Hi, we need our own FPV quadcopter for the flying school and for customers who want to cruise a long way on one pack. Students will crash it, so a damaged arm has to be changed at the field with hand keys, and packs swapped without tools. We'd build about 300 a year. It flies on dry days only, but from dusty and grassy fields.

It runs on 7 inch propellers and should give 22 N of thrust per rotor at full throttle, in bursts. Ready to fly, with its pack, keep it under 1.25 kg. With propellers and antenna on, it must go into our 450 x 450 x 180 mm cases. I want at least 10 minutes of normal flying on a charge. The pilot sets the camera by hand anywhere from level to 45 degrees up, and it has to stay there.

Some things are already fixed. Our packs are six-cell lithium polymer, 22.2 V and 3300 mAh, 114 x 64 x 33 mm, 470 g, with an XT60 plug. The digital camera is 22 mm wide and has two M2 threads in each side, 5.5 mm apart. Its video transmitter is 30 x 29 x 13 mm, with M2 threads on a 20 mm square. The 5.8 GHz antenna is 72 mm tall and 32 mm across, on an SMA thread. The radio link is 2.4 GHz. Everything else is yours to decide.

## Design

**What the thrust asks for**

Four rotors at 22 N give 88 N. At 1.12 kg the craft weighs 11 N, so full throttle is eight times hover, and hover needs only 2.7 N a rotor. Full thrust is the load case for arms and motors; hover sets the flight time.

A 178 mm disc has 0.0249 m² of area. The ideal power for 22 N is 22^1.5 / √(2 × 1.2 × 0.0249) = 422 W. If the propeller reaches 65% of that ideal, it takes 650 W, which at 22,000 rpm is 0.28 N m. A direct-drive outrunner suits this, because a reducer would add weight and one more thing to break. At 1300 rpm/V the motor gives 7.3 mN m an ampere, so 45 A makes 0.33 N m, or about 0.30 once the stator teeth saturate. Back EMF at 22,000 rpm is 16.9 V, which leaves 5.3 V of the pack for losses. The margin in torque is thin and needs a thrust stand. At a lasting 20 A the motor makes 0.145 N m, good for about 11 N, four times hover.

**Where the rotors and the pack go**

The motors stand 203 mm apart lengthwise and 224 mm across, which leaves 25 and 46 mm between discs. A square of 203 mm would bring the discs to 12.5 mm from the centre line, over the canopy's front screw ears, which reach out 21 mm, and the blade tips would strike the screw heads there. At 224 mm the blades pass those ears by about 4 mm.

The pack could ride on top, which would let the craft land on feet. But it would cover the boards and crowd the antenna, and the canopy would have to come off around it. I hang it underneath on a 16 mm strap. It changes without tools, and the antenna has open sky. The price is that the craft lands on its pack; the feet under the motors stay 31.5 mm off level ground and only meet it in a tilted landing. A struck lithium pack can burn, and the strap covers only 16 of its 114 mm, so a 2 mm ABS tray lies between pack and strap, over underside and nose. Each pack has its own, stuck on with dabs of neutral silicone, so that it can't be left off. Before release, drop tests must confirm its thickness; 130 g and 25 mm are still free. Two guards, moulded in one with the canopy, come down beside the pack, and the strap runs over them.

**Arms that can be changed**

A one-piece cross would be simpler, but one bent arm would scrap it. I use four separate arms between two 2 mm plates, each on two dowels and two M3 screws. The root is a symmetrical wedge, so one spare fits any corner.

Carbon sheet, with the arms left solid, would save some 60 g on the frame. I choose 7075 aluminium because press nuts and pressed dowels need a ductile plate, and because the arms can be pocketed to a 1.1 mm skin. The arm is 6 mm thick and 12 mm wide. At the inner end of its long pocket, 22 N × 95 mm on a section of 161 mm⁴ gives 42 MPa, against a yield near 500. The motor rises about 0.8 mm (22 × 100³ / (3 × 70,000 × 135)). In a hard crash aluminium stays bent where carbon would spring back or snap.

**The motor**

I buy the wound stator, magnets and bearings, and turn the base, bell, flux ring and shaft. A complete bought motor would be less work; making the metal parts lets the school buy a new rotor alone when a crash bends one. The magnets run 0.2 mm off the stator. Half a magnet's flux, about 18 µWb, passes through the ring's 1.2 × 9.3 mm section at 1.6 T, close to what mild steel carries, so the ring can't be much thinner.

The hardened shaft runs in two 4 x 9 x 4 mm bearings. An end screw under the lower one takes the 22 N through an O-ring, which also takes up the play. The base has a pilot that centres it in the arm, and four M3 screws from below.

**Boards, leads and aerials**

A four-channel speed controller and a flight controller stand on rubber grommets in the middle of the main plate. Each motor's three leads run along the top of its arm, away from the ground. The 4 mm battery leads are tied to the tail posts, so a tug on the plug spares the solder. The antenna stands on the canopy's tail; its pigtail has a spare turn and a half so that the canopy can be lifted. The 2.4 GHz aerial stands across the middle of the canopy's roof, glued into a shallow seat some 20 mm above the blades, and its lead has the same spare. Under the tail it would be clearer of metal, but only 8 mm off the ground, where it would catch in grass.

The XT60 is rated at 60 A, while full throttle draws up to 180 A. That warms the leads' 3.3 mm² of copper by some 15 °C a second, so a fixed delay of 10 s would let them gain 150 °C. Above 60 A the flight controller therefore adds up the square of the current over time, and throttles back to 60 A at 65,000 A²s, or after 10 s if that comes first. This allows 2 s at 180 A or 6.5 s at 100 A, and the copper warms by about 30 °C. The count starts afresh only after a minute at no more than 60 A, so bursts that follow closely share it. Before release, temperatures measured on plug and leads must confirm these times. The pack has no main fuse, because one that blew would drop the craft.

**Making it**

Plates, arms and camera cheeks are routed from 7075 sheet and anodised. Posts and motor parts are turned, the bell and base then milled. Canopy and propellers are moulded in glass-filled nylon, the bumpers in TPU. The canopy's wall is 1.5 mm with 1° of draft, and its side windows are routed afterwards, which saves two slides. For 300 canopies a year a mould is a lot of tool; powder printing is the alternative if the costing goes against it. The pads are cut from rubber sheet, and the pack's tray from ABS sheet, its nose bent up hot.

**Putting together and mending**

The main plate comes first, with nuts, dowels, posts and video unit. Then it turns over for the arms and bottom plate. Motors follow with their bumpers, then the boards, receiver, camera, canopy and antenna. Propellers go on last, after the motors have been tested without them.

To change an arm, take off the pack, undo four motor screws and the eight arm screws, and cut the tape round the leads. The arm drops off its dowels, and the motor stays on its leads. A new motor does need a soldering iron.

**Check against the brief**

- Thrust, 22 N a rotor: to be tested; 0.28 N m needed, about 0.30 available, in bursts of up to 2 s.
- Mass under 1.25 kg: met on paper. I first budgeted 960 g, but the pieces add up to about 1,120 g: pack 470, its tray 20, frame 220, motors and propellers 225, the rest 185.
- Case 450 x 450 x 180 mm: met, 381 x 402 x 155 mm over the discs and antenna.
- 10 minutes: to be tested. I estimate 9.2 A in hover, so 80% of the pack lasts about 17 minutes; normal flying takes more.
- Camera, level to 45°: range met, 0 to 50°. Whether it moves by hand against its clamp screws and then stays put is to be tested.
- Arm change with hand keys: laid out for it but not yet shown, and the tape round the leads must be cut and renewed. Whether the press nuts hold in hard 7075 when locked screws are undone is to be tested. Common steel clinch nuts are made for softer sheet than 7075-T6, and one that turns would trap its arm, so nuts for hard sheet or a softer main plate must be chosen first. Pack change without tools: met.
- Given packs, camera, transmitter and antenna: met, the pack by strap and XT60, the others on their own threads.
- Dust and grass: to be tested. The aerial is about 100 mm off the ground on the roof, where under the tail it would be 8. The motors are open and only the bearings have shields.
- 300 a year: the processes can do it; not costed.

Weak spots that are still open:

- The arm and motor ring at about 100 Hz, and a rotor in hover turns at about 128 Hz, so every rotor must be balanced and the gyroscope checked for noise.
- At full current the magnets must stay under about 105 °C.
- The speed controller's copper and heat at high current are unproven; the copper has to be sized for the 180 A bursts and its temperature measured.
- The aerial is nearer to metal on the roof than it would be under the tail, and its range there has to be tested.
- The cheeks leave the upper part of the lens open, and more of it as the camera tilts up. A crash can break it there, so their noses must be drawn higher, as far as the picture allows.

design.py (build123d, millimetres) builds the pieces and their assembly, and ends with product, the parts list, where each made piece names the folder of its shop programs. Part 1 of 2:

FILE: design.py
"""FPV quadcopter with 7 inch propellers. The nose points to -x."""
from functools import cache
from math import cos, hypot, radians, sin, sqrt, tan

from build123d import *


# ---- Layout
MOTOR_X, MOTOR_Y = 101.5, 112
ARM_ANGLE = 55  # from the long axis
ARM_LENGTH = MOTOR_Y / sin(radians(ARM_ANGLE))  # centre line to motor axis
ROOT_X = MOTOR_X - MOTOR_Y / tan(radians(ARM_ANGLE))
ROTORS = {  # side in x, side in y, hand (1: anticlockwise from above), angle of a blade
    "front right": (-1, 1, 1, 106),
    "front left": (-1, -1, -1, 54),
    "rear left": (1, -1, 1, 125),
    "rear right": (1, 1, -1, 130),
}
M2_CLEAR, M3_CLEAR, M2_WASHER_T, WASHER_T = 2.2, 3.2, 0.3, 0.5

# ---- Heights, from the floor up
STRAP_T, PACK_TRAY_T, BATTERY_H, PAD_T, PLATE_T, ARM_T = 1.5, 2, 33, 4, 2, 6
BATTERY_Z = STRAP_T + PACK_TRAY_T
PAD_Z = BATTERY_Z + BATTERY_H
TRAY_Z = PAD_Z + PAD_T
ARM_Z = TRAY_Z + PLATE_T
PLATE_Z = ARM_Z + ARM_T
DECK_Z = PLATE_Z + PLATE_T

# ---- Arms and plates
ARM_W, ROOT_W, MOTOR_PAD_R, ARM_TIP, TIP_X, TIP_T = 12, 14, 13.5, 27.5, 12.5, 3
ARM_POCKETS = [(-16, 8.8, -34.5, 8.8), (-41.5, 8.8, -98, 4.4)]  # from x and width to x and width, in the underside
ARM_SKIN, POCKET_CORNER = 1.1, 1.8  # over the pockets
ROOT_GAP = 0.1  # left and right arm butt on the centre line
ARM_SCREWS, ARM_DOWELS = (14, 28), (7.5, 21)  # along the arm from the centre line
DOWEL_D, DOWEL_L, DOWEL_PRESS, DOWEL_SLIP = 2.5, 6, 0.02, 0.05  # pressed into the main plate; the arm slips on
LOBE_LENGTH, LOBE_W = 34, 14  # the main plate over each arm root
TRAY_W, TRAY_REAR, POST_KEY_HOLE = 59, 46.5, 4
WING_L, WING_Y, STRAP_SLOT_Y, STRAP_SLOT_W = 32, 40.2, 34.6, 3.2  # the main plate's wings guide the strap and prop the guards
PAD_X, PAD_L, KEY_HOLE = -12, 116, 6.5
GUARD_PAD_T, GUARD_PAD_H = 10, 8  # between guard and pack, behind the strap
MOTOR_PCD, MOTOR_HOLE_ANGLE = 19, 45  # 4 x M3 motor foot
PILOT_HOLE, PILOT_PLAY, PILOT_H = 11, 0.1, 1.5  # centres the motor on its arm
CLINCH_HOLE = 4.2
STACK = 30.5  # 30.5 x 30.5 M3 board stack
VIDEO_X, VIDEO_PITCH = 61, 20  # 20 x 20 M2 video unit
POST_D, NOSE_POST_L, MID_POST_L, TAIL_POST_L = 5, 21, 29, 26
POST_THREAD, POST_DRILLED, POST_MOUTH = 7.5, 8.5, 3.6
NOSE_POST, MID_POST, TAIL_POST = (-80, 17.5), (22.5, 20), (81, 10)
TAPE_W, TAPE_T, LEAD_D, LEAD_PITCH, WIRE_D = 14, 0.3, 2.2, 2.6, 0.8
TAPE_X, SLEEVE_X, SLEEVE_L = -82, -25, 14  # along the arm from the motor
SOLE_T, BUMPER_WALL, BUMPER_DRAFT = 2, 1.8, 5
SKID_X, SKID_L, SKID_W, SKID_H = -30, 27, 13, 9
PEG_X, PEG_HOLE, PEG_D, PEG_HEAD, PEG_BORE, PEG_BORE_H = -38, 3, 2.9, 3.8, 4.5, 2.2  # buttons the skid to the arm, under the leads
FOOT_D, FOOT_H = 12, 11
FOOT_HOLE = 3  # drains the foot, and lets a key through to the end screw
BUSH_D, BUSH_L, BUSH_FLANGE, BUSH_GRIP = 4.5, 1.8, 7, 0.2  # the motor screws clamp through these, not through the soft sole

# ---- Camera and cheeks
PIVOT_X, PIVOT_Z = -86.5, 63.5
CAMERA_W, CAMERA_H, CAMERA_FRONT, CAMERA_BACK, LENS_D, LENS_REACH = 22, 19, 4, 10, 12, 13
TILT, TILT_MAX, CLAMP_R = 15, 50, 5.5
CHEEK_T, TAB_PLAY, RELIEF_R, SLOT_RELIEF_R = 2, 0.1, 1.1, 0.85
CHEEK_Y = CAMERA_W / 2 + CHEEK_T / 2
TAB_X, TAB_L, TAB_H = -83, 12, 2.8  # in the main plate
TENON_X, TENON_L, TENON_H, TENON_PLAY = -71.5, 5, 2.2, 0.1  # in the canopy
CUSHION_X, CUSHION_L, CUSHION_T, CUSHION_GAP = -82, 9, 1, 0.8  # rubber between cheek and canopy

# ---- Canopy
WALL, SEAT_T, DRAFT, DIMPLE_R = 1.5, 1.5, 1, 3.4
EAR_Z, SEAT_Z, TAIL_Z = DECK_Z + NOSE_POST_L, DECK_Z + MID_POST_L, DECK_Z + TAIL_POST_L
TAIL_DECK_T, TAIL_DECK_X = 2.5, (75.5, 86.5)
SMA_D, SMA_PITCH, SMA_HOLE, SMA_NUT_H = 6.35, 25.4 / 36, 6.5, 3  # SMA bulkhead, 1/4-36
SMA_L, SMA_DEPTH = 13, 6  # the antenna seats on the jack's end, clear of the nut
CANOPY_ROWS = [  # x, top, half roof, crease y, crease z, half belly, top of the upright flank
    (-88, 74, 12.8, 13.8, 64, 15, 55),
    (-80, 80.5, 13, 14.2, 66, 15.5, 56),
    (-72, 88.5, 13.2, 15, 70, 16.5, 58),
    (-62, 94, 13.8, 16.5, 78, 19.5, 60),
    (-52, 96.5, 14.5, 17.5, 85, 29, 52),
    (-40, 97.5, 15.2, 18, 88.5, 41.5, 40),
    (-30, 98, 15.5, 18.5, 90, 43, 38),
    (16, 98.5, 15.8, 18.5, 90, 43, 38),
    (26, 98.5, 15.5, 18, 89, 40, 42),
    (34, 98.3, 15, 17, 88, 31, 54),
    (44, 95.3, 13.5, 15.5, 86, 20, 66),
    (54, 92.5, 12.4, 14.3, 84, 17.3, 72),
    (67, 88.5, 12.2, 14.3, 82, 17, 74),
    (78, 81.5, 12.2, 14.3, 78.3, 16.5, 73),
    (87, 79.5, 12.2, 14.3, 77, 16.5, 71),
]
CANOPY_STEPS = 58
GUARD_FRONT, GUARD_REAR, GUARD_Z = -37, 26, 20
RIM = [  # the lower edge from the side, with arches over the arms
    (-87, EAR_Z), (-68, EAR_Z), (-56, 75, 10), (GUARD_FRONT - 3, 82, 6), (GUARD_FRONT - 0.3, 47, 60), (GUARD_FRONT + 0.3, GUARD_Z, 3),
    (GUARD_REAR, GUARD_Z, 3), (GUARD_REAR + 1, 72, 3), (43, 59, 8), (63, 58, 8), (75, 52, 2.5), (77.5, 72, 5), (85.5, TAIL_Z + 0.5)]
NOTCH_X, NOTCH_W = -71, CAMERA_W + 0.8
STRAP_X, STRAP_W, STRAP_GAP, STRAP_NIP, BUCKLE_LEAN = -4, 16, 0.1, 0.3, 70
RIB_PITCH, RIB_T, RIB_Y = 26, 1, 36.5  # take the strap's pull from the sills to the wings
SIDE_VENT_X, SIDE_VENT_Z, SIDE_VENT_L, SIDE_VENT_H = 53, 69, 18, 2.5
TAIL_GILL, TAIL_GILL_L, TAIL_GILL_H = (54, 83), 20, 2.1
SKIRT_EYE, SKIRT_EYE_D = (70, 59), 2.5
WINDOW_W, SILL_Z, WINDOW_H = 22, 62, 10
SILL_BREAK = 0.4  # both edges of a sill are broken, so that they don't chafe the strap
SLOT_W, SLOT_Z, SLOT_H = 38, 37.5, 12
VENT_X, VENT_L, VENT_W = 41, 14, 19
GILLS, GILL_Y, GILL_L, GILL_W, GILL_ANGLE = (-15, -5), 21.5, 11, 1.2, 25

# ---- Motor, 2806.5 outrunner with 12 slots and 14 poles; heights from its foot
MOTOR_D, MOTOR_H = 32.5, 20
BASE_FOOT_D, BASE_FLOOR, BASE_RIM, BASE_RIM_T, BASE_BEVEL = 26.5, 4.5, 6.5, 1, 3
BASE_VENT_W, LEAD_NOTCH_W, LEAD_NOTCH_L = 3, 8, 7
BASE_WINDOW_D = 5.5  # between the screws
BEARING_ID, BEARING_OD, BEARING_W, BEARING_Z = 4, 9, 4, (2, 10)  # 684ZZ
BEARING_SEAT_D, BEARING_STEP_D, TUBE_D, STATOR_SEAT_D = BEARING_OD + 0.02, 7.6, 11, 13  # seats for retaining compound
STATOR_D, STATOR_H, STATOR_Z, SLOTS, COIL_RISE = 28, 6.5, 7.5, 12, 1.8
STATOR_TOOTH_W = 2.1
TUBE_TOP = STATOR_Z + STATOR_H
POLES, AIR_GAP, MAGNET_H, MAGNET_ARC = 14, 0.2, 7, 20
RING_ID, RING_Z, RING_H, GLUE, RING_PLAY = 30.1, 7, 9.3, 0.05, 0.03
BELL_Z = RING_Z + RING_H
SPIGOT_H, BELL_BORE, BELL_CEILING, BELL_RIM, BELL_EDGE, BELL_HUB_D = 2, 28.4, 16.5, 18.8, 0.8, 13
MAGNET_Z = BELL_Z - SPIGOT_H - MAGNET_H
TOOTH_H, MAGNET_PLAY = 1.5, 0.3  # teeth on the bell's spigot space the magnets; the play is in degrees
SPOKES, SPOKE_W, WINDOW_R = 6, 2.2, (7.2, 14.1)
SEAT_D, SEAT_PRESS, COLLAR_D, SHOULDER_D, SHOULDER_H = 5.5, 0.03, 7, 5.4, 0.5
SHAFT_D, SHAFT_TOP, SHAFT_THREAD = 5, 35.5, 9.5  # M5 propeller shaft
ORING_T, ORING_GAP = 1, 0.8  # O-ring 4 x 1 under the lower bearing, takes up the end play
SHAFT_FOOT = BEARING_Z[0] - ORING_GAP
RUNOUT_W, RUNOUT_DEPTH = 0.8, 0.1  # for the grinding wheel
END_THREAD, END_DRILLED, TIP_HOLE_D, TIP_HOLE = 5, 6.5, 2, 3

# ---- Propeller, 7 x 4 inch
PROP_D, BLADES, HUB_D, HUB_H, HUB_BORE, HUB_DRAFT, ROOT_BLEND = 178, 3, 13.5, 7.5, 5.05, 1, 0.8
POCKET_R, POCKET_W, POCKET_ARC, POCKET_H = 4.6, 1.5, 70, 5.5  # cores the hub from below
NOSE_LAND, TAIL_LAND = 0.2, 0.5  # at the mould's parting, the first as a share of the thickness
AEROFOIL = (0.42, 0.58, 0.57)  # control heights of back and face over the mean line, as shares of the thickness
BLADE_ROWS = [  # radius, leading edge, trailing edge, their heights, thickness; the root is thick and lies in line with the blade's pull
    (4, 4, -5, 4.4, 4.4, 3.2),
    (10, 5.6, -5.8, 5.6, 3.7, 3),
    (16, 7.6, -7.2, 7.5, 1.5, 2.5),
    (23, 8.9, -8.2, 8.8, 0.5, 2),
    (31, 9.6, -8.6, 9, 0.5, 1.9),
    (40, 9.4, -8.4, 8.7, 1.3, 1.7),
    (50, 8.6, -7.6, 8.1, 2.5, 1.6),
    (60, 7.4, -6.4, 7.5, 3.7, 1.35),
    (70, 6.1, -5, 7.1, 4.5, 1.15),
    (78, 4.8, -3.9, 6.8, 5, 1),
    (84, 3.6, -2.9, 6.6, 5.3, 0.85),
    (PROP_D / 2, 1.8, -1.5, 6.4, 5.8, 0.7),
]

# ---- Boards and what is bought
BOARD_T, GROMMET_HOLE, GROMMET_D, GROMMET_FLANGE, NUT_H = 1.6, 4, 6, 3, 2.4
GROMMET_H = BOARD_T + 2 * GROMMET_FLANGE
ESC_Z = DECK_Z + NUT_H + GROMMET_FLANGE
FC_Z = ESC_Z + GROMMET_H
ESC_FRONT, ESC_REAR, ESC_W, ESC_TAB_X, ESC_TAB_W, FC_SIZE = -21, 26, 61, 44, 24, 38
POST_HOLE, POST_BARE = 8, 0.8  # round a middle post: more air than the grommets let the board move, and then laminate without copper
CHANNEL_X, PHASE_PITCH, PHASE_Y = 8.85, 5.9, 27.2  # solder pads of the motor leads
POWER_PAD, POWER_PAD_D, POWER_HOLE = (39.5, 5.5), 8, 4  # the battery leads, plus at +y, over a window in the main plate
VIDEO_SOCKET_X, RADIO_SOCKET_X = 5, -6
CAPACITOR_X, CAPACITOR_D, CAPACITOR_H, CAPACITOR_PITCH, CAPACITOR_HOLE = 27, 12.5, 20, 5, 1
BATTERY_X, BATTERY_L, BATTERY_W = -14, 114, 64
PACK_TRAY_H = 31  # up the pack's nose
WRAP_W, WRAP_H, WRAP_T = 45, 28, 0.4  # the open ends of the pack's shrink wrap
VIDEO_L, VIDEO_W, VIDEO_H = 30, 29, 13
VIDEO_SOCKETS, COIL_R = ((-12.5, 8), (-12.5, -1.5)), 9.5  # for flight controller and camera; the pigtail's spare length lies coiled behind them
RECEIVER_X, RECEIVER_L, RECEIVER_W, RECEIVER_H, FOAM_T = -56, 18, 11, 4, 1
ANTENNA_H, CAP_D, CAP_TOP_D, CAP_H, STEM_D, BOOT_D = 71.5, 31.5, 25, 15, 4, 8.5
PLUG_AT, PLUG_RISE, XT60_PITCH = (97, -4, 77), 27, 7.2  # XT60: plus at the flat side, minus at the chamfered one
PACK_PLUG_AT, PACK_PLUG_RISE, BALANCE_PLUG_AT = (60, -27, 23), 35, (52, 4, 34)
TIE_H = 2.5
AERIAL_L, AERIAL_D, AERIAL_STEM_D, AERIAL_STEM_L = 62, 2.2, 3, 8  # half-wave T
AERIAL_HUB_L, AERIAL_HUB_W, AERIAL_HUB_H = 4, 9, 6
AERIAL_X, AERIAL_SEAT_Z = 0, 98  # let into the canopy's roof, clear of grass and blades
AERIAL_Z = AERIAL_SEAT_Z + AERIAL_HUB_H / 2
POWER_D, POWER_Y, POWER_Z = 4, 5, 70  # the 12 AWG leads between the tail posts

LOW = (Align.CENTER, Align.CENTER, Align.MIN)
HIGH = (Align.CENTER, Align.CENTER, Align.MAX)
SIDES = (-1, 1)


def outline(corners, plane=Plane.XY):
    """A face from corners (u, v) or (u, v, radius)."""
    with BuildSketch(plane) as sketch:
        Polygon(*[c[:2] for c in corners], align=None)
        for u, v, radius in (c for c in corners if len(c) == 3):
            fillet(sketch.vertices().sort_by_distance((u, v, 0))[0], radius)
    return sketch.sketch


def turning(corners):
    """The half section (radius, z) of a round piece."""
    return outline(corners, Plane.XZ)


def both_sides(half):
    """An outline that is symmetric about x, from its corners at y >= 0."""
    return [*half, *[(c[0], -c[1], *c[2:]) for c in reversed(half) if c[1]]]


def pairs(*spots):
    return [(x, side * y) for x, y in spots for side in SIDES]


def on_arm(along, across=0, sx=1, sy=1):
    """The place in plan of a point of an arm, measured from its root."""
    a = radians(ARM_ANGLE)
    return sx * (ROOT_X + along * cos(a) - across * sin(a)), sy * (along * sin(a) + across * cos(a))


def point_angle(d):
    """Depth of a 118 degree drill point."""
    return d / 2 / tan(radians(59))


ARM_HOLES = [on_arm(s, 0, sx, sy) for sx, sy, *_ in ROTORS.values() for s in ARM_SCREWS]
DOWEL_HOLES = [on_arm(s, 0, sx, sy) for sx, sy, *_ in ROTORS.values() for s in ARM_DOWELS]
STACK_HOLES = pairs((-STACK / 2, STACK / 2), (STACK / 2, STACK / 2))
VIDEO_HOLES = pairs((VIDEO_X - VIDEO_PITCH / 2, VIDEO_PITCH / 2), (VIDEO_X + VIDEO_PITCH / 2, VIDEO_PITCH / 2))
POST_HOLES = pairs(NOSE_POST, MID_POST, TAIL_POST)
MOTOR_HOLES = [(MOTOR_PCD / 2 * cos(radians(MOTOR_HOLE_ANGLE + 90 * k)), MOTOR_PCD / 2 * sin(radians(MOTOR_HOLE_ANGLE + 90 * k))) for k in range(4)]
BASE_WINDOWS = [(MOTOR_PCD / 2, 0), *pairs((0, MOTOR_PCD / 2))]


def arm_blank():
    """What is cut right through. Origin on the motor axis, the tip toward +x. The wedge at the root fits any corner."""
    root = ROOT_GAP - ARM_LENGTH
    shoulder = root + ROOT_W / 2 / tan(radians(ARM_ANGLE))
    with BuildPart() as arm:
        extrude(outline(both_sides([
            (ARM_TIP + 4, 0, 2.6), (12.5, 9.3, 6), (7, MOTOR_PAD_R, 9), (-8, MOTOR_PAD_R, 10), (-15, ARM_W / 2, 6),
            (root + 41, ARM_W / 2, 10), (root + 33, ROOT_W / 2, 10), (shoulder, ROOT_W / 2, 1), (root, 0, 1)])), ARM_T, dir=(0, 0, 1))
        extrude(outline(both_sides([(ARM_TIP - 2.5, 0, 1.6), (13.5, 5.2, 1.6)])), ARM_T, dir=(0, 0, 1), mode=Mode.SUBTRACT)
        Hole(PILOT_HOLE / 2)
        with Locations(*MOTOR_HOLES, *[(s - ARM_LENGTH, 0) for s in ARM_SCREWS]):
            Hole(M3_CLEAR / 2)
        with Locations(*[(s - ARM_LENGTH, 0) for s in ARM_DOWELS]):
            Hole((DOWEL_D + DOWEL_SLIP) / 2)
        with Locations((PEG_X, 0)):
            Hole(PEG_HOLE / 2)
    return arm.part


def arm_pocket(x0, w0, x1, w1):
    return outline(both_sides([(x0, w0 / 2, POCKET_CORNER), (x1, w1 / 2, POCKET_CORNER)]))


def make_arm():
    """The pockets narrow toward the root, so that the arm is about as strong all along."""
    with BuildPart() as arm:
        add(arm_blank())
        for pocket in ARM_POCKETS:
            extrude(arm_pocket(*pocket), ARM_T - ARM_SKIN, dir=(0, 0, 1), mode=Mode.SUBTRACT)
        with Locations((TIP_X, 0)):
            Box(ARM_TIP, 2 * MOTOR_PAD_R, ARM_T - TIP_T, align=(Align.MIN, Align.CENTER, Align.MIN), mode=Mode.SUBTRACT)
        seat = ARM_T - PEG_BORE_H
        bore = turning([(0, ARM_T), (PEG_BORE / 2, ARM_T), (PEG_BORE / 2, seat), (0, seat - point_angle(PEG_BORE))])
        revolve(Pos(PEG_X, 0) * bore, Axis((PEG_X, 0, 0), (0, 0, 1)), mode=Mode.SUBTRACT)
    return arm.part


def make_main_plate():
    """Carries posts, boards, cheeks and video unit."""
    lobe = lambda sx: [(*on_arm(25, LOBE_W / 2, sx), 4), (*on_arm(LOBE_LENGTH, LOBE_W / 2, sx), 5), (*on_arm(LOBE_LENGTH, -LOBE_W / 2, sx), 5), (*on_arm(25, -LOBE_W / 2, sx), 2)]
    wing = lambda sx: [(STRAP_X + sx * WING_L / 2, WING_Y, 2), (STRAP_X + sx * WING_L / 2, lobe(sx)[0][1], 9), *lobe(sx)]
    slot_l, slot_w = TAB_L + TAB_PLAY, CHEEK_T + TAB_PLAY
    with BuildPart() as plate:
        extrude(outline(both_sides([
            (-89, 6, 2), (-96, 8.5, 2), (-96, 21.5, 7), (-76, 22.5, 5), (-68, 14, 6), *reversed(wing(-1)), *wing(1),
            (72, 13.5, 6), (78, 14.5, 4), (85, 14.5, 4)])), PLATE_T, dir=(0, 0, 1))
        with BuildSketch():
            with Locations(*pairs((TAB_X, CHEEK_Y))):
                Rectangle(slot_l, slot_w)
                with GridLocations(slot_l - 2 * SLOT_RELIEF_R, slot_w, 2, 2):
                    Circle(SLOT_RELIEF_R)
            with Locations(*pairs((STRAP_X, STRAP_SLOT_Y))):
                SlotCenterToCenter(STRAP_W, STRAP_SLOT_W)
            RectangleRounded(32, 22, 5)
            with Locations(*pairs((STRAP_X / 2, 23))):
                RectangleRounded(19, 12, 4)
            with Locations((POWER_PAD[0] + 1, 0), (-POWER_PAD[0] - 1, 0)):
                RectangleRounded(10, 19, 4)
            with Locations((VIDEO_X, 0)):
                RectangleRounded(22, 13, 4)
            with Locations((-76, 0)):
                RectangleRounded(17, 12, 4)
        extrude(amount=PLATE_T, mode=Mode.SUBTRACT)
        with Locations(*STACK_HOLES, *POST_HOLES):
            Hole(M3_CLEAR / 2)
        with Locations(*ARM_HOLES):
            Hole(CLINCH_HOLE / 2)
        with Locations(*DOWEL_HOLES):
            Hole((DOWEL_D - DOWEL_PRESS) / 2)
        with Locations(*VIDEO_HOLES):
            Hole(M2_CLEAR / 2)
    return plate.part


def make_bottom_plate():
    """Clamps the arms from below and is the battery's tray. A key reaches the stack's screws through the window, and the middle posts' through their holes."""
    with BuildPart() as plate:
        extrude(outline(both_sides([
            (BATTERY_X - BATTERY_L / 2, 33, 2), (-54, 33, 4), (-52, TRAY_W / 2, 2), (TRAY_REAR, TRAY_W / 2, 6)])), PLATE_T, dir=(0, 0, 1))
        with BuildSketch():
            RectangleRounded(38, 40, 5)
            with Locations((-50, 0)):
                RectangleRounded(30, 14, 5)
            with Locations((35.5, 0)):
                RectangleRounded(11, 13, 4)
        extrude(amount=PLATE_T, mode=Mode.SUBTRACT)
        with Locations(*ARM_HOLES):
            Hole(M3_CLEAR / 2)
        with Locations(*pairs(MID_POST)):
            Hole(POST_KEY_HOLE / 2)
    return plate.part


def make_battery_pad():
    """Keeps the pack from sliding and off the heads of the arm screws, which stay open to a key"""
    with BuildPart() as pad:
        with BuildSketch():
            with Locations((PAD_X, 0)):
                RectangleRounded(PAD_L, TRAY_W - 1, 6)
            with Locations(*[on_arm(ARM_SCREWS[1], 0, sx, sy) for sx, sy, *_ in ROTORS.values()]):
                Circle(KEY_HOLE / 2, mode=Mode.SUBTRACT)
            RectangleRounded(72, 46, 9, mode=Mode.SUBTRACT)
            with Locations((-54, 0)):
                RectangleRounded(21, 44, 5, mode=Mode.SUBTRACT)
        extrude(amount=PAD_T)
    return pad.part


def make_guard_pad():
    """Stuck inside a guard's rim, so that the strap squeezes the pack and doesn't bend the guard"""
    with BuildPart() as pad:
        with BuildSketch():
            RectangleRounded(STRAP_W, GUARD_PAD_H, 2)
        extrude(amount=GUARD_PAD_T)
    return pad.part


def make_pack_tray():
    """Stuck under the pack and up its nose, inside the strap; origin in the middle of the pack's underside"""
    nose, t = -BATTERY_L / 2, PACK_TRAY_T
    with BuildPart() as tray:
        extrude(outline([
            (nose - t, -t, t + 1), (-nose - 1.5, -t), (-nose - 1.5, 0), (nose, 0, 1), (nose, PACK_TRAY_H), (nose - t, PACK_TRAY_H)], Plane.XZ), BATTERY_W / 2, both=True)
        fillet(tray.faces().sort_by(Axis.Z)[0].edges().filter_by(Axis.X), 1)  # so that it doesn't chafe the strap
    return tray.part


def make_cheek():
    """Lies flat, origin at the camera's pivot, nose toward -x. Its tab fits the main plate and its tenon the canopy, which clamps it through a cushion."""
    foot, head, top = DECK_Z - PIVOT_Z, EAR_Z - CUSHION_GAP - PIVOT_Z, EAR_Z + TENON_H - PIVOT_Z
    f0, f1 = [TAB_X - PIVOT_X + side * TAB_L / 2 for side in SIDES]
    t0, t1 = [TENON_X - PIVOT_X + side * TENON_L / 2 for side in SIDES]
    with BuildPart() as cheek:
        extrude(outline([
            (-22, -8, 3.5), (-9, -7.5, 1.5), (-8, foot, 1), (f0, foot), (f0, foot - TAB_H, 0.7), (f1, foot - TAB_H, 0.7), (f1, foot),
            (21.5, foot, 2), (t1, 2, 8), (t1, top, 0.7), (t0, top, 0.7), (t0, head), (-3, head, 8), (-11, 4.5, 10)]), CHEEK_T, dir=(0, 0, 1))
        with BuildSketch():
            with Locations((f0 - RELIEF_R, foot), (f1 + RELIEF_R, foot), (t0 - RELIEF_R, head)):
                Circle(RELIEF_R)
            with BuildLine(mode=Mode.PRIVATE):
                path = CenterArc((0, 0), CLAMP_R, 270 - TILT_MAX, TILT_MAX)
            SlotArc(path, M2_CLEAR)
        extrude(amount=CHEEK_T, mode=Mode.SUBTRACT)
        Hole(M2_CLEAR / 2)
    return cheek.part


def post(length):
    bore = [(POST_MOUTH / 2, 0), (1.5, POST_MOUTH / 2 - 1.5), (1.5, POST_THREAD), (1.25, POST_THREAD), (1.25, POST_DRILLED), (0, POST_DRILLED + point_angle(2.5))]
    with BuildPart() as piece:
        revolve(turning([*reversed(bore), (POST_D / 2, 0), (POST_D / 2, length), *[(r, length - z) for r, z in bore]]), Axis.Z)
        chamfer([e for e in piece.edges().filter_by(GeomType.CIRCLE) if abs(e.radius - POST_D / 2) < 0.01], 0.2)
    return piece.part


def make_nose_post():
    return post(NOSE_POST_L)


def make_middle_post():
    return post(MID_POST_L)


def make_tail_post():
    return post(TAIL_POST_L)


def evenly(rows, count):
    """Rows at even steps in x, on curves that don't overshoot the given ones."""
    rates = [[(v - u) / (b[0] - a[0]) for u, v in zip(a, b)] for a, b in zip(rows, rows[1:])]
    slopes = [rates[0], *([2 * p * q / (p + q) if p * q > 0 else 0 for p, q in zip(a, b)] for a, b in zip(rates, rates[1:])), rates[-1]]
    out = []
    for i in range(count + 1):
        x = rows[0][0] + (rows[-1][0] - rows[0][0]) * i / count
        k = min(sum(r[0] <= x for r in rows), len(rows) - 1) - 1
        h = rows[k + 1][0] - rows[k][0]
        t = (x - rows[k][0]) / h
        out.append([(1 + 2 * t) * (1 - t) ** 2 * a + t * (1 - t) ** 2 * h * p + t * t * (3 - 2 * t) * b + t * t * (t - 1) * h * q
                    for a, b, p, q in zip(rows[k], rows[k + 1], slopes[k], slopes[k + 1])])
    return out


def flank_y(belly, flank, z):
    return belly + (flank - z) * tan(radians(DRAFT))


def shoulder_curve(crease_y, crease_z, belly, flank):
    """Control points of the curve from the crease down to the flank."""
    knee = crease_z - 0.55 * (belly - crease_y)
    return [(crease_y, crease_z), (flank_y(belly, flank, knee), knee), (belly, flank)]


def canopy_section(x, top, roof, crease_y, crease_z, belly, flank, bottom):
    eave, foot = top - 0.9, flank_y(belly, flank, bottom)
    wall_top = (roof + 0.35 * (crease_y - roof), eave + 0.35 * (crease_z - eave))
    with BuildSketch(Plane.YZ.offset(x)) as section:
        with BuildLine():
            Bezier((3 - roof, top - 0.5), (0, top + 0.5), (roof - 3, top - 0.5))
            for side in SIDES:
                turn = lambda *points: [(side * y, z) for y, z in points]
                Bezier(*turn((roof - 3, top - 0.5), (roof, eave), wall_top))
                Line(*turn(wall_top, (crease_y, crease_z)))
                Bezier(*turn(*shoulder_curve(crease_y, crease_z, belly, flank)))
                Line(*turn((belly, flank), (foot, bottom)))
            Line((-foot, bottom), (foot, bottom))
        make_face()
    return section.sketch


@cache
def canopy_body(wall=0):
    """The canopy's outside, or with a wall the room in it."""
    rows, sections = evenly(CANOPY_ROWS, CANOPY_STEPS), []
    for k, (x, top, roof, crease_y, crease_z, belly, flank) in enumerate(rows):
        before, after = rows[max(k - 1, 0)], rows[min(k + 1, CANOPY_STEPS)]
        across = lambda i: wall * hypot(1, (after[i] - before[i]) / (after[0] - before[0]))
        sections.append(canopy_section(x, top - across(1), roof - wall, crease_y - wall, crease_z - 0.75 * across(4), belly - across(5), flank - wall / 2, 12 - wall))
    with BuildPart() as body:
        loft(sections)
    return body.part


def screw_dimple(side, grow=0):
    """The hollow in the shoulder for a middle screw; grown by a wall, the boss round it."""
    x, y, r = *MID_POST, DIMPLE_R + grow
    corners = [(x + r, y - r, r - 0.1), (x + r, y + 20), (x - r - 4, y + 20), (x - r - 4, y + 3, 4), (x - r, y - r, r - 0.1)]
    with BuildPart() as dimple:
        floor = outline([(c[0], side * c[1], *c[2:]) for c in corners], Plane.XY.offset(SEAT_Z + SEAT_T * (1 - grow / WALL)))
        extrude(floor, 22, dir=(0, 0, 1), taper=-DRAFT)
    return dimple.part


def camera_notch():
    with BuildPart() as notch:
        with BuildSketch(Plane.XY.offset(EAR_Z - 1)):
            with Locations((NOTCH_X - 15, 0)):
                SlotOverall(30, NOTCH_W)
        extrude(amount=26, taper=DRAFT)
    return notch.part


def side_openings():
    """Strap window, guard slot, and the tail's vent, gill and eye."""
    with BuildSketch(Plane.XZ) as openings:
        with Locations((STRAP_X, SILL_Z + WINDOW_H / 2)):
            RectangleRounded(WINDOW_W, WINDOW_H, 2.5)
        with Locations((STRAP_X, SLOT_Z)):
            RectangleRounded(SLOT_W, SLOT_H, 2.5)
        with Locations((SIDE_VENT_X, SIDE_VENT_Z)):
            SlotOverall(SIDE_VENT_L, SIDE_VENT_H)
        with Locations(TAIL_GILL):
            SlotOverall(TAIL_GILL_L, TAIL_GILL_H)
        with Locations(SKIRT_EYE):
            Circle(SKIRT_EYE_D / 2)
    return openings.sketch


@cache
def canopy_blank():
    """Roof and battery guards in one shell, as moulded, in the product's own coordinates."""
    up, (deck_front, deck_rear), rib_y, guide_y = (0, 0, 1), TAIL_DECK_X, NOTCH_W / 2 + 0.2, CAMERA_W / 2 + CHEEK_T + TENON_PLAY
    fore, aft = [TENON_X + side * (TENON_L / 2 + TENON_PLAY) for side in SIDES]
    over_cheek = [(-90, rib_y), (fore, rib_y), (fore, guide_y), (aft, guide_y), (aft, rib_y), (aft + WALL, rib_y), (aft + WALL, 20), (-90, 20)]
    one_side = lambda corners, side, z: outline([(c[0], side * c[1], *c[2:]) for c in corners], Plane.XY.offset(z))
    with BuildPart() as room:  # with the screws' bosses, the ribs over the cheeks and those on the wings
        add(canopy_body(WALL))
        for side in SIDES:
            add(screw_dimple(side, WALL), mode=Mode.SUBTRACT)
            extrude(one_side(over_cheek, side, EAR_Z - 1), 20, dir=up, taper=-DRAFT, mode=Mode.SUBTRACT)
        with BuildSketch(Plane.XY.offset(DECK_Z)):
            with Locations((STRAP_X, 0)), GridLocations(RIB_PITCH, 2 * RIB_Y + 10, 2, 2):
                Rectangle(RIB_T, 10)
        extrude(amount=18, taper=-DRAFT, mode=Mode.SUBTRACT)
        extrude(outline(both_sides([(deck_front - 1.4, 17), (90, 17)]), Plane.XY.offset(TAIL_Z)), 10, dir=up, taper=-DRAFT, mode=Mode.SUBTRACT)
    with BuildPart() as canopy:
        add(canopy_body())
        for side in SIDES:
            extrude(one_side([(-87.5, 12), (-86, 21, 6), (-76, 21, 8), (-67, 15.5), (-67, 12)], side, EAR_Z - 0.5), SEAT_T + 0.5, dir=up)
        extrude(outline([(RIM[0][0], 110), *RIM, (RIM[-1][0], 110)], Plane.XZ), 50, both=True, mode=Mode.INTERSECT)
        add(room.part, mode=Mode.SUBTRACT)
        add(camera_notch(), mode=Mode.SUBTRACT)
        with BuildSketch(Plane.XY.offset(SEAT_Z)):
            with Locations((VENT_X, 0)):
                RectangleRounded(VENT_L, VENT_W, 3)
            for side in SIDES:
                with Locations(*[(x, side * GILL_Y) for x in GILLS]):
                    SlotOverall(GILL_L, GILL_W, rotation=-side * GILL_ANGLE)
        extrude(amount=30, mode=Mode.SUBTRACT)
        with BuildSketch(Plane.XY.offset(EAR_Z - 1)):  # mortises for the cheeks
            with Locations((TENON_X, 0)):
                Rectangle(aft - fore, 2 * guide_y)
        extrude(amount=1 + TENON_H + 0.3, mode=Mode.SUBTRACT)
        # screw seats and the antenna's deck
        for side in SIDES:
            add(screw_dimple(side), mode=Mode.SUBTRACT)
        extrude(outline(both_sides([(deck_front - 0.3, 14.5, 2), (deck_rear, 14.5, 4)]), Plane.XY.offset(TAIL_Z)), TAIL_DECK_T, dir=up)
        extrude(outline(both_sides([(deck_front, 20), (90, 20)]), Plane.XY.offset(TAIL_Z + TAIL_DECK_T)), 10, dir=up, taper=-DRAFT, mode=Mode.SUBTRACT)
        with Locations(*[(x, y, z) for spot, z in ((NOSE_POST, EAR_Z), (MID_POST, SEAT_Z), (TAIL_POST, TAIL_Z)) for x, y in pairs(spot)]):
            Cylinder((M3_CLEAR + 0.2) / 2, 8, mode=Mode.SUBTRACT)
        with Locations((TAIL_POST[0], 0, TAIL_Z)):
            Cylinder(SMA_HOLE / 2, 8, mode=Mode.SUBTRACT)
        with Locations((AERIAL_X, 0, AERIAL_SEAT_Z)):  # a shallow seat, which keeps the aerial from turning
            Cylinder((AERIAL_STEM_D + 0.2) / 2, 8, mode=Mode.SUBTRACT)
            Box(AERIAL_HUB_L + 0.2, AERIAL_HUB_W + 0.2, 2, align=LOW, mode=Mode.SUBTRACT)
    return canopy.part


def make_canopy():
    with BuildPart() as canopy:
        add(canopy_blank())
        extrude(side_openings(), 50, both=True, mode=Mode.SUBTRACT)
    return canopy.part


def bumper_lumps(wall=0):
    """Skid and foot under the sole, or with a wall the rooms in them."""
    with BuildPart() as lumps:
        with BuildSketch():
            with Locations((SKID_X, 0)):
                RectangleRounded(SKID_L - 2 * wall, SKID_W - 2 * wall, 5 - wall)
        extrude(amount=wall - SKID_H, taper=BUMPER_DRAFT)
        fillet(lumps.faces().sort_by(Axis.Z)[0].edges(), 3.5 - wall)
        with BuildSketch():
            Circle(FOOT_D / 2 - wall)
        extrude(amount=wall - FOOT_H, taper=BUMPER_DRAFT)
        fillet(lumps.faces().sort_by(Axis.Z)[0].edges(), 3 - wall)
    return lumps.part


def skid_peg():
    """Stands on the skid's floor; its head opens out in the arm's counterbore."""
    floor, on_seat = BUMPER_WALL / 2 - SKID_H, lambda d: (d / 2, ARM_T - PEG_BORE_H - point_angle(PEG_BORE - d))
    with BuildPart() as peg:
        revolve(turning([(0, floor), (PEG_HEAD / 2 + 0.2, floor), (PEG_HEAD / 2, 0), (PEG_D / 2, 0), on_seat(PEG_D), on_seat(PEG_HEAD), (PEG_HEAD / 2, ARM_T - PEG_BORE_H + 0.3),
                         (1.1, ARM_T - 0.1), (0, ARM_T - 0.1)]), Axis.Z)
    return peg.part


def make_bumper():
    """Origin under the arm on the motor axis. The motor screws hold its sole, and a barbed peg the far end of its skid."""
    with BuildPart() as bumper:
        sole = both_sides([(12, 7, 4), (7, 12.8, 6), (-7.5, 13, 8), (-14.5, 5, 3), (SKID_X + SKID_L / 2 - 3, 5)])
        extrude(outline(sole), SOLE_T, dir=(0, 0, -1))
        add(bumper_lumps())
        add(bumper_lumps(BUMPER_WALL), mode=Mode.SUBTRACT)
        with Locations((PEG_X, 0)):
            add(skid_peg())
        Hole(FOOT_HOLE / 2)
        with Locations(*MOTOR_HOLES):
            Hole((BUSH_D - BUSH_GRIP) / 2)
    return bumper.part


# ---- Motor
def make_motor_base():
    """The leads leave toward -x."""
    r, seat, pilot = MOTOR_D / 2, BEARING_SEAT_D / 2, (PILOT_HOLE - PILOT_PLAY) / 2
    with BuildPart() as base:
        revolve(turning([
            (seat + 0.3, -PILOT_H), (pilot - 0.3, -PILOT_H), (pilot, 0.3 - PILOT_H), (pilot, 0),
            (BASE_FOOT_D / 2, 0), (r, BASE_BEVEL), (r, BASE_RIM), (r - BASE_RIM_T, BASE_RIM), (r - BASE_RIM_T, BASE_FLOOR),
            (STATOR_SEAT_D / 2, BASE_FLOOR), (STATOR_SEAT_D / 2, STATOR_Z), (TUBE_D / 2, STATOR_Z), (TUBE_D / 2, TUBE_TOP - 0.3), (TUBE_D / 2 - 0.3, TUBE_TOP),
            (seat + 0.3, TUBE_TOP), (seat, TUBE_TOP - 0.3), (seat, BEARING_Z[1]), (BEARING_STEP_D / 2, BEARING_Z[1]),
            (BEARING_STEP_D / 2, BEARING_Z[0] + BEARING_W), (seat, BEARING_Z[0] + BEARING_W), (seat, 0.3 - PILOT_H)]), Axis.Z)
        with BuildSketch(Plane.XY.offset(BASE_FLOOR)):
            with PolarLocations(r, 4, MOTOR_HOLE_ANGLE):
                Rectangle(4, BASE_VENT_W)
        extrude(amount=BASE_RIM, mode=Mode.SUBTRACT)
        with BuildSketch():
            with Locations((-r, 0)):
                RectangleRounded(2 * LEAD_NOTCH_L, LEAD_NOTCH_W, BASE_VENT_W / 2)
        extrude(amount=BASE_RIM, mode=Mode.SUBTRACT)
        with Locations(*MOTOR_HOLES):
            Hole(1.5)
        with Locations(*BASE_WINDOWS):
            Hole(BASE_WINDOW_D / 2)
    return base.part


def make_bell():
    """Each magnet seats in a notch of the spigot. The finished rotor is balanced with epoxy putty in the corner of the recess"""
    r, spigot, bore, seat = MOTOR_D / 2, (RING_ID - RING_PLAY) / 2, BELL_BORE / 2, SEAT_D / 2
    foot, notch = BELL_Z - SPIGOT_H - TOOTH_H, 2 * r * tan(radians(MAGNET_ARC + MAGNET_PLAY) / 2)
    with BuildPart() as bell:
        revolve(turning([
            (seat + 0.3, BELL_CEILING), (bore, BELL_CEILING), (bore, foot), (spigot - 0.3, foot), (spigot, foot + 0.3),
            (spigot, BELL_Z), (r, BELL_Z), (r, BELL_RIM - BELL_EDGE), (r - BELL_EDGE, BELL_RIM), (BELL_HUB_D / 2, MOTOR_H), (seat, MOTOR_H), (seat, BELL_CEILING + 0.3)]), Axis.Z)
        with BuildSketch(Plane.XY.offset(BELL_CEILING - 0.1)) as windows:
            Circle(WINDOW_R[1])
            Circle(WINDOW_R[0], mode=Mode.SUBTRACT)
            with PolarLocations(r / 2, SPOKES):
                Rectangle(r, SPOKE_W, mode=Mode.SUBTRACT)
            fillet(windows.vertices(), 1.6)
        extrude(amount=MOTOR_H, mode=Mode.SUBTRACT)
        with BuildSketch(Plane.XY.offset(foot)):
            with PolarLocations(0, POLES):
                Polygon((r / 2, -notch / 4), (r, -notch / 2), (r, notch / 2), (r / 2, notch / 4), align=None)
        extrude(amount=TOOTH_H, mode=Mode.SUBTRACT)
    return bell.part


def make_flux_ring():
    with BuildPart() as ring:
        with BuildSketch(Plane.XY.offset(RING_Z)):
            Circle(MOTOR_D / 2)
            Circle(RING_ID / 2, mode=Mode.SUBTRACT)
        extrude(amount=RING_H)
    return ring.part


def make_motor_shaft():
    """Stainless steel, hardened and tempered tough; journal and bell seat are ground."""
    z0, journal, seat, r = SHAFT_FOOT, BEARING_ID / 2, (SEAT_D + SEAT_PRESS) / 2, SHAFT_D / 2
    runout = lambda radius, z, way: [(radius - RUNOUT_DEPTH, z), (radius - RUNOUT_DEPTH, z + way * RUNOUT_W), (radius, z + way * RUNOUT_W)][::way]
    with BuildPart() as shaft:
        revolve(turning([
            (0, z0 + END_DRILLED + point_angle(2.05)), (1.025, z0 + END_DRILLED), (1.025, z0 + END_THREAD), (1.25, z0 + END_THREAD), (1.25, z0),
            (journal - 0.2, z0), (journal, z0 + 0.2), *runout(journal, TUBE_TOP, -1), (SHOULDER_D / 2, TUBE_TOP), (SHOULDER_D / 2, TUBE_TOP + SHOULDER_H),
            (COLLAR_D / 2, TUBE_TOP + SHOULDER_H), (COLLAR_D / 2, BELL_CEILING), *runout(seat, BELL_CEILING, 1), (seat, MOTOR_H - 0.6), (r, MOTOR_H - 0.1),
            (r, SHAFT_TOP - 0.5), (r - 0.5, SHAFT_TOP), (TIP_HOLE_D / 2, SHAFT_TOP), (TIP_HOLE_D / 2, SHAFT_TOP - TIP_HOLE),
            (0, SHAFT_TOP - TIP_HOLE - point_angle(TIP_HOLE_D))]), Axis.Z)
    return shaft.part


def make_stator_core():
    with BuildPart() as core:
        with BuildSketch(Plane.XY.offset(STATOR_Z)):
            Circle(STATOR_D / 2)
            Circle(STATOR_D / 2 - 0.9, mode=Mode.SUBTRACT)
            with PolarLocations(STATOR_D / 2, SLOTS, 180 / SLOTS):
                Rectangle(3, 1.6, mode=Mode.SUBTRACT)
            with PolarLocations(10, SLOTS):
                Rectangle(7, STATOR_TOOTH_W)
            Circle(7.2)
            Circle((TUBE_D + GLUE) / 2, mode=Mode.SUBTRACT)
        extrude(amount=STATOR_H)
    return core.part


def make_stator_winding():
    """Twelve coils, and the ring of their links underneath."""
    with BuildPart() as coil:
        for r, width in ((7.5, 3.4), (12.6, 5.6)):
            with BuildSketch(Plane.YZ.offset(r)):
                with Locations((0, STATOR_Z + STATOR_H / 2)):
                    RectangleRounded(width, STATOR_H + 2 * COIL_RISE, 1.5)
        loft()
        with Locations((10, 0, STATOR_Z)):
            Box(8, STATOR_TOOTH_W, STATOR_H, align=LOW, mode=Mode.SUBTRACT)
    with BuildPart() as winding:
        with PolarLocations(0, SLOTS):
            add(coil.part)
        with BuildSketch(Plane.XY.offset(STATOR_Z - COIL_RISE - 0.4)):
            Circle(9.5)
            Circle(8, mode=Mode.SUBTRACT)
        extrude(amount=1)
    return winding.part


def make_magnet():
    inside, outside = STATOR_D / 2 + AIR_GAP, (RING_ID - GLUE) / 2
    with BuildPart() as magnet:
        revolve(turning([(inside, MAGNET_Z), (outside, MAGNET_Z), (outside, MAGNET_Z + MAGNET_H), (inside, MAGNET_Z + MAGNET_H)]), Axis.Z, MAGNET_ARC)
    return magnet.part


def ring(inside, outside, height):
    with BuildPart() as piece:
        Cylinder(outside / 2, height, align=LOW)
        Hole(inside / 2)
    return piece.part


def make_bearing_inner():
    return ring(BEARING_ID, 5.6, BEARING_W)


def make_bearing_outer():
    """With balls and shields, which lie back from its faces."""
    with BuildPart() as outer:
        r, w = BEARING_OD / 2, BEARING_W
        revolve(turning([(2.85, 0.3), (3.7, 0.3), (3.7, 0), (r, 0), (r, w), (3.7, w), (3.7, w - 0.3), (2.85, w - 0.3)]), Axis.Z)
    return outer.part


def camber_line(row, hand):
    """Control points of a blade's mean line, a parabola, trailing edge first."""
    _, lead, trail, lead_z, trail_z, _ = row
    chord = lead - trail
    control = (trail + 0.6 * chord, trail_z + 0.6 * (lead_z - trail_z) + 0.08 * chord)
    return [(hand * y, z) for y, z in ((trail, trail_z), control, (lead, lead_z))]


def blade_section(row, hand):
    """A round nose, the greatest thickness a third behind it, and a taper to the trailing edge."""
    tail, control, nose = map(Vector, camber_line(row, hand))
    mean = (nose, nose, nose + (control - nose) / 3, control, tail)
    heights = (*(share * row[-1] for share in (NOSE_LAND / 2, *AEROFOIL)), TAIL_LAND / 2)
    back, face = [[point + (0, side * height) for point, height in zip(mean, heights)] for side in (1, -1)]
    with BuildSketch(Plane.YZ.offset(row[0])) as section:
        with BuildLine():
            Bezier(*reversed(back))
            Line(back[0], face[0])
            Bezier(*face)
            Line(face[-1], back[-1])
        make_face()
    return section.sketch


def propeller_blank(hand):
    """As moulded, before its bore."""
    with BuildPart() as blade:
        loft([blade_section(row, hand) for row in BLADE_ROWS])
    with BuildPart() as prop:
        with BuildSketch():
            Circle(HUB_D / 2)
        extrude(amount=HUB_H, taper=HUB_DRAFT)
        with PolarLocations(0, BLADES):
            add(blade.part)
        on_hub = lambda point: abs(hypot(point.X, point.Y) - HUB_D / 2) < 0.2
        fillet([e for e in prop.edges().filter_by(GeomType.BSPLINE) if on_hub(e @ 0) and on_hub(e @ 1)], ROOT_BLEND)
        with BuildSketch():
            with BuildLine(mode=Mode.PRIVATE):
                path = CenterArc((0, 0), POCKET_R, (360 / BLADES - POCKET_ARC) / 2, POCKET_ARC)
            with PolarLocations(0, BLADES):
                SlotArc(path, POCKET_W)
        extrude(amount=POCKET_H, taper=HUB_DRAFT, mode=Mode.SUBTRACT)
    return prop.part


def make_propeller_ccw():
    with BuildPart() as prop:
        add(propeller_blank(1))
        Hole(HUB_BORE / 2)
    return prop.part


def make_propeller_cw():
    with BuildPart() as prop:
        add(make_propeller_ccw())
        mirror(about=Plane.XZ, mode=Mode.REPLACE)
    return prop.part


# ---- Boards
def make_speed_controller():
    with BuildPart() as board:
        extrude(outline(both_sides([(ESC_FRONT, ESC_W / 2, 1), (ESC_REAR, ESC_W / 2, 1), (ESC_TAB_X, ESC_TAB_W / 2, 1)])), BOARD_T, dir=(0, 0, 1))
        with Locations(*STACK_HOLES):
            Hole(GROMMET_HOLE / 2)
        with Locations(*pairs((CAPACITOR_X, CAPACITOR_PITCH / 2))):
            Hole(CAPACITOR_HOLE / 2)
        with Locations(*pairs(POWER_PAD)):
            Hole(POWER_HOLE / 2)
        with Locations(*pairs(MID_POST)):
            Hole(POST_HOLE / 2)
    return board.part


def make_flight_controller():
    with BuildPart() as board:
        with BuildSketch():
            RectangleRounded(FC_SIZE, FC_SIZE, 3.5)
        extrude(amount=BOARD_T)
        with Locations(*STACK_HOLES):
            Hole(GROMMET_HOLE / 2)
    return board.part

# ---- Bought units
def make_capacitor():
    with BuildPart() as capacitor:
        revolve(turning([(0, 0), (CAPACITOR_D / 2, 0, 0.6), (CAPACITOR_D / 2, CAPACITOR_H, 0.6), (0, CAPACITOR_H)]), Axis.Z)
        with Locations(*pairs((0, CAPACITOR_PITCH / 2))):
            Cylinder(0.4, BOARD_T + 1, align=HIGH)
    return capacitor.part


def make_grommet():
    with BuildPart() as grommet:
        r, waist, z = GROMMET_D / 2, GROMMET_HOLE / 2, GROMMET_FLANGE
        revolve(turning([(1.5, 0), (r, 0, 0.5), (r, z), (waist, z), (waist, z + BOARD_T), (r, z + BOARD_T), (r, GROMMET_H, 0.5), (1.5, GROMMET_H)]), Axis.Z)
    return grommet.part


def make_bush():
    """Origin on the face that bears on the arm"""
    with BuildPart() as bush:
        Cylinder(BUSH_D / 2, BUSH_L, align=HIGH)
        chamfer(bush.edges().sort_by(Axis.Z)[-1], 0.3)
        with Locations((0, 0, -BUSH_L)):
            Cylinder(BUSH_FLANGE / 2, WASHER_T, align=HIGH)
        Hole(M3_CLEAR / 2)
    return bush.part


def make_dowel():
    with BuildPart() as dowel:
        Cylinder(DOWEL_D / 2, DOWEL_L, align=LOW)
        chamfer(dowel.edges().filter_by(GeomType.CIRCLE), 0.3)
    return dowel.part


def make_o_ring():
    with BuildPart() as o_ring:
        Torus((BEARING_ID + ORING_T) / 2, ORING_T / 2)
    return o_ring.part


def make_cushion():
    """At its free thickness; the canopy squeezes it by a fifth"""
    with BuildPart() as cushion:
        Box(CUSHION_L, CHEEK_T, CUSHION_T, align=LOW)
    return cushion.part


def make_camera():
    """Origin at its pivot, looking along -x."""
    h = CAMERA_H / 2
    with BuildPart() as camera:
        extrude(outline(both_sides([(-CAMERA_FRONT, h, 1), (CAMERA_BACK - 3.5, h, 1), (CAMERA_BACK, h - 3.5, 1)]), Plane.XZ), CAMERA_W / 2, both=True)
        r, x = LENS_D / 2, -LENS_REACH
        revolve(outline([(0, 0), (0, r + 1), (-6, r + 1), (-6, r - 1), (x + 4.5, r - 1), (x + 4, r), (x + 0.5, r), (x, r - 0.5), (x, r - 1.6), (x + 0.9, r - 2), (x + 0.3, 2), (x + 0.1, 0)]), Axis.X)
        for side in SIDES:
            with Locations(*[Location((0, side * CAMERA_W / 2, z), (90, 0, 0)) for z in (0, -CLAMP_R)]):
                Cylinder(1, 8, mode=Mode.SUBTRACT)
    return camera.part


def make_video_unit():
    with BuildPart() as unit:
        with BuildSketch():
            RectangleRounded(VIDEO_L, VIDEO_W, 3)
        extrude(amount=VIDEO_H)
        with Locations((0, 0, VIDEO_H)), GridLocations(0, 3, 1, 8):
            Box(VIDEO_L, 1.5, 1.5, align=HIGH, mode=Mode.SUBTRACT)
        with Locations(*[(x, y, VIDEO_H) for x, y in VIDEO_SOCKETS]):  # keyed sockets with their plugs
            Box(3, 8, 3)
        with Locations((1, COIL_R, VIDEO_H)):  # U.FL for the pigtail
            Cylinder(1.5, 3)
        with GridLocations(VIDEO_PITCH, VIDEO_PITCH, 2, 2):
            Cylinder(1, 5, align=LOW, mode=Mode.SUBTRACT)
    return unit.part


def make_receiver():
    with BuildPart() as receiver:
        Box(RECEIVER_L, RECEIVER_W, RECEIVER_H, align=LOW)
        fillet(receiver.edges().filter_by(Axis.X), 1)
    return receiver.part


def make_foam_tape():
    with BuildPart() as tape:
        Box(RECEIVER_L - 2, RECEIVER_W - 2, FOAM_T, align=LOW)
    return tape.part


def make_battery():
    with BuildPart() as battery:
        Box(BATTERY_L, BATTERY_W, BATTERY_H, align=LOW)
        fillet(battery.edges(), 1.5)
        for side in SIDES:
            with BuildSketch(Plane.YZ.offset(side * BATTERY_L / 2)):
                with Locations((0, BATTERY_H / 2)):
                    RectangleRounded(WRAP_W, WRAP_H, 7)
            extrude(amount=-side * WRAP_T, mode=Mode.SUBTRACT)
    return battery.part


def guard_point(z, out=0):
    """The point of the guard under the strap at a height, moved out from its face."""
    crease, knee, flank = map(Vector, shoulder_curve(*CANOPY_ROWS[6][3:]))
    drop, bend = knee - crease, crease - 2 * knee + flank
    t = -(drop.Y + sqrt(drop.Y ** 2 + bend.Y * (z - crease.Y))) / bend.Y
    p = crease + 2 * t * drop + t * t * bend + (drop + t * bend).normalized().rotate(Axis.Z, 90) * out
    return p.X, p.Y


def make_strap():
    """Taut: under the main plate, up through its slots, over the windows' sills, down the guards and under the pack."""
    belly, flank = CANOPY_ROWS[6][5:]
    with BuildPart() as strap:
        for t, mode in ((STRAP_T, Mode.ADD), (0, Mode.SUBTRACT)):
            out, under, floor = STRAP_GAP + t, PLATE_Z - STRAP_T + t, 0 if t else STRAP_T + PACK_TRAY_T * 0 + STRAP_NIP  # drawn against the tray, through which it presses the pack on the pad
            down = [guard_point(z, out) for z in (SILL_Z + 0.7 * out, (SILL_Z + flank) / 2, flank)]
            slot, sill = (STRAP_SLOT_Y - STRAP_SLOT_W / 2 + STRAP_T - t, under), (guard_point(SILL_Z)[0] - WALL - 0.3 - out, SILL_Z + out)
            with BuildSketch(Plane.YZ) as section:
                with BuildLine():
                    Polyline((0, under), slot, sill, down[0])
                    Spline(*down)
                    Polyline(down[-1], (flank_y(belly, flank, GUARD_Z) + out, GUARD_Z - 0.5 - t / 3), (BATTERY_W / 2 + t / 2, floor), (0, floor))
                    mirror(about=Plane.YZ)
                make_face()
                for corner, radius in ((slot, STRAP_T + 0.1 - t), (sill, out), (down[0], out)):
                    fillet([section.vertices().sort_by_distance((*spot, 0))[0] for spot in ((-corner[0], corner[1]), corner)], radius)
            extrude(amount=STRAP_W / 2, both=True, mode=mode)
    return strap.part


def make_buckle():
    """The pressed link that the strap is drawn back through; its slots and the hook-and-loop lap are left off"""
    with BuildPart() as buckle:
        with BuildSketch():
            RectangleRounded(STRAP_W + 2.4, 15, 1)
        extrude(amount=1)
        with Locations((-STRAP_W / 2 - 0.7, 0), (STRAP_W / 2 + 0.7, 0)):
            Box(1, 13, 1.2, align=HIGH)
    return buckle.part


def make_lead_tape():
    """Round an arm and its three leads."""
    top = ARM_T + LEAD_D
    with BuildPart() as tape:
        for t, mode in ((TAPE_T, Mode.ADD), (0, Mode.SUBTRACT)):
            w, crown = ARM_W / 2 + t, LEAD_PITCH + LEAD_D / 2 + t / 2
            extrude(outline([(-w, -t), (w, -t), (w, ARM_T + t / 2), (crown, top + t, 1 + t), (-crown, top + t, 1 + t), (-w, ARM_T + t / 2)], Plane.YZ), TAPE_W / 2, both=True, mode=mode)
    return tape.part


def make_lead_sleeve():
    """Round a motor's three leads where they leave it."""
    with BuildPart() as sleeve:
        with BuildSketch(Plane.YZ):
            with Locations((0, LEAD_D / 2 + TAPE_T)):
                SlotCenterToCenter(2 * LEAD_PITCH, LEAD_D + 2 * TAPE_T)
                SlotCenterToCenter(2 * LEAD_PITCH, LEAD_D, mode=Mode.SUBTRACT)
        extrude(amount=SLEEVE_L / 2, both=True)
    return sleeve.part


def make_antenna():
    with BuildPart() as antenna:
        boot, stem, cap_z = BOOT_D / 2, STEM_D / 2, ANTENNA_H - CAP_H
        revolve(turning([
            (SMA_D / 2, 0), (boot, 0, 0.5), (boot, 8, 10), (stem, 20, 10), (stem, cap_z - 2), (stem + 2, cap_z), (CAP_D / 2 + 0.3, cap_z + 1, 2),
            (CAP_TOP_D / 2 + 0.5, ANTENNA_H, 4), (0, ANTENNA_H), (0, SMA_DEPTH), (SMA_D / 2, SMA_DEPTH)]), Axis.Z)
    return antenna.part


def make_bulkhead():
    """SMA jack of the pigtail; origin on the flange's upper face."""
    with BuildPart() as jack:
        with BuildSketch():
            RegularPolygon(4, 6, major_radius=False)
        extrude(amount=-2)
        Cylinder(SMA_D / 2, SMA_L, align=LOW)
        Cylinder(2, 6, align=HIGH)
    return jack.part


def make_bulkhead_nut():
    """With its captive washer."""
    with BuildPart() as nut:
        Cylinder(5.1, 0.7, align=LOW)
        with BuildSketch():
            RegularPolygon(4, 6, major_radius=False)
        extrude(amount=SMA_NUT_H)
        Hole(SMA_D / 2)
    return nut.part


def xt60_section(grow, x):
    """The flat side, plus, lies toward +y."""
    w, h = 8 + grow, 4 + grow
    return outline([(w, h, 0.6), (2.5 - w, h, 0.6), (-w, h - 2.5, 0.6), (-w, 2.5 - h, 0.6), (2.5 - w, -h, 0.6), (w, -h, 0.6)], Plane.YZ.offset(x))


def make_plug_cover():
    """Origin where the leads go in; the plug points to +x."""
    with BuildPart() as cover:
        extrude(xt60_section(-0.6, 0), 4, dir=(1, 0, 0))
        extrude(xt60_section(0.5, 4), 7, dir=(1, 0, 0))
        extrude(xt60_section(0, 8), 3, dir=(1, 0, 0), mode=Mode.SUBTRACT)
        with Locations((6, 0, 4.5), (6, 0, -4.5)), GridLocations(1.6, 0, 2, 1):  # grip
            Box(0.7, 10, 0.6, mode=Mode.SUBTRACT)
        with BuildSketch(Plane.YZ):
            with GridLocations(XT60_PITCH, 0, 2, 1):
                Circle(2.2)
        extrude(amount=8, mode=Mode.SUBTRACT)
    return cover.part


def make_plug():
    """XT60 with pins, 3.5 at 7.2."""
    with BuildPart() as plug:
        extrude(xt60_section(0, 8), 15, dir=(1, 0, 0))
        extrude(xt60_section(-0.9, 15), 8, dir=(1, 0, 0), mode=Mode.SUBTRACT)
        with BuildSketch(Plane.YZ.offset(15)):
            with GridLocations(XT60_PITCH, 0, 2, 1):
                Circle(1.75)
        extrude(amount=7)
    return plug.part


def make_pack_plug():
    """The battery's XT60 with sockets, 3.5 at 7.2; origin where the leads go in."""
    with BuildPart() as plug:
        extrude(xt60_section(0, 0), 8, dir=(1, 0, 0))
        extrude(xt60_section(-1, 8), 7.5, dir=(1, 0, 0))
        with BuildSketch(Plane.YZ.offset(8)):
            with GridLocations(XT60_PITCH, 0, 2, 1):
                Circle(1.75)
        extrude(amount=7.5, mode=Mode.SUBTRACT)
    return plug.part


def make_plug_cap():
    """Pushed over the battery's plug until it is used."""
    with BuildPart() as cap:
        with BuildSketch(Plane.YZ):
            RectangleRounded(18, 10, 3)
        extrude(amount=16.5)
        fillet(cap.faces().sort_by(Axis.X)[-1].edges(), 2.8)
        extrude(xt60_section(0, 0), 8, dir=(1, 0, 0), mode=Mode.SUBTRACT)
        extrude(xt60_section(-1, 8), 7.5, dir=(1, 0, 0), mode=Mode.SUBTRACT)
    return cap.part


def make_balance_plug():
    """JST XH, 7 ways at 2.5; origin where the wires go in."""
    with BuildPart() as plug:
        Box(4.1, 18.2, 7.5, align=HIGH)
        Box(5.7, 19.8, 0.8, align=HIGH)
        with Locations((0, 0, -7.5)), GridLocations(0, 2.5, 1, 7):
            Box(1, 1, 5, align=LOW, mode=Mode.SUBTRACT)
    return plug.part


def make_aerial():
    """A sleeved dipole on a stiffened length of its coaxial lead; origin in the middle of the dipole"""
    with BuildPart() as aerial:
        Cylinder(AERIAL_D / 2, AERIAL_L, rotation=(90, 0, 0))
        fillet(aerial.edges().filter_by(GeomType.CIRCLE), 0.8)
        with BuildSketch(Plane.YZ):
            RectangleRounded(AERIAL_HUB_W, AERIAL_HUB_H, 2)
        extrude(amount=AERIAL_HUB_L / 2, both=True)
        Cylinder(AERIAL_STEM_D / 2, AERIAL_STEM_L, align=LOW)
        chamfer(aerial.edges().sort_by(Axis.Z)[-1], 0.5)
    return aerial.part


def make_lead_tie():
    """A figure of eight round a tail post and the battery lead on its -y side, so that a pull on the plug spares the board"""
    lead = Plane.YZ.shift_origin((0, POWER_Y - TAIL_POST[1], 0))
    with BuildPart() as tie:
        with BuildSketch():
            Circle(POST_D / 2 + 0.9)
            with Locations((-POST_D / 2 - 2.4, 0)):
                RectangleRounded(4.4, 4.4, 1)
        extrude(amount=TIE_H / 2, both=True)
        with Locations(lead):
            Cylinder(POWER_D / 2 + 0.8, TIE_H)
            Hole(POWER_D / 2)
        Hole(POST_D / 2)
    return tie.part


# ---- Fasteners
def screw(d, length, head, key, socket):
    with BuildPart() as piece:
        revolve(turning([(0, -length), (d * 0.38, -length), (d / 2, d * 0.12 - length), (d / 2, 0), *head]), Axis.Z)
        with BuildSketch(Plane.XY.offset(head[-1][1])):
            RegularPolygon(key / 2, 6, major_radius=False)
        extrude(amount=-socket, mode=Mode.SUBTRACT)
    return piece.part


def button_screw(d, length):
    r, h, key = {2.5: (2.35, 1.5, 1.5), 3: (2.85, 1.65, 2)}[d]
    return screw(d, length, [(r, 0), (r, 0.25), (r * 0.72, h * 0.8, r), (r * 0.42, h), (0, h)], key, 1.1)


def cap_screw(length):
    return screw(2, length, [(1.9, 0), (1.9, 1.8), (1.75, 2), (0, 2)], 1.5, 1.1)


def nut(d, flats, height, collar=0, flange=0):
    with BuildPart() as piece:
        with BuildSketch():
            RegularPolygon(flats / 2, 6, major_radius=False)
        extrude(amount=height)
        r, edge = flats / 2, flats / 10
        revolve(turning([(0, 0), (r, 0), (r + 2 * edge, edge), (r + 2 * edge, height - edge), (r, height), (0, height)]), Axis.Z, mode=Mode.INTERSECT)
        if collar:
            revolve(turning([(0, height), (r - 0.2, height), (r - 0.2, height + collar, collar / 2), (0, height + collar)]), Axis.Z)
        if flange:
            revolve(turning([(0, 0), (flange / 2, 0), (flange / 2, 1), (r - 0.2, 2), (0, 2)]), Axis.Z)
        Hole(d / 2)
    return piece.part
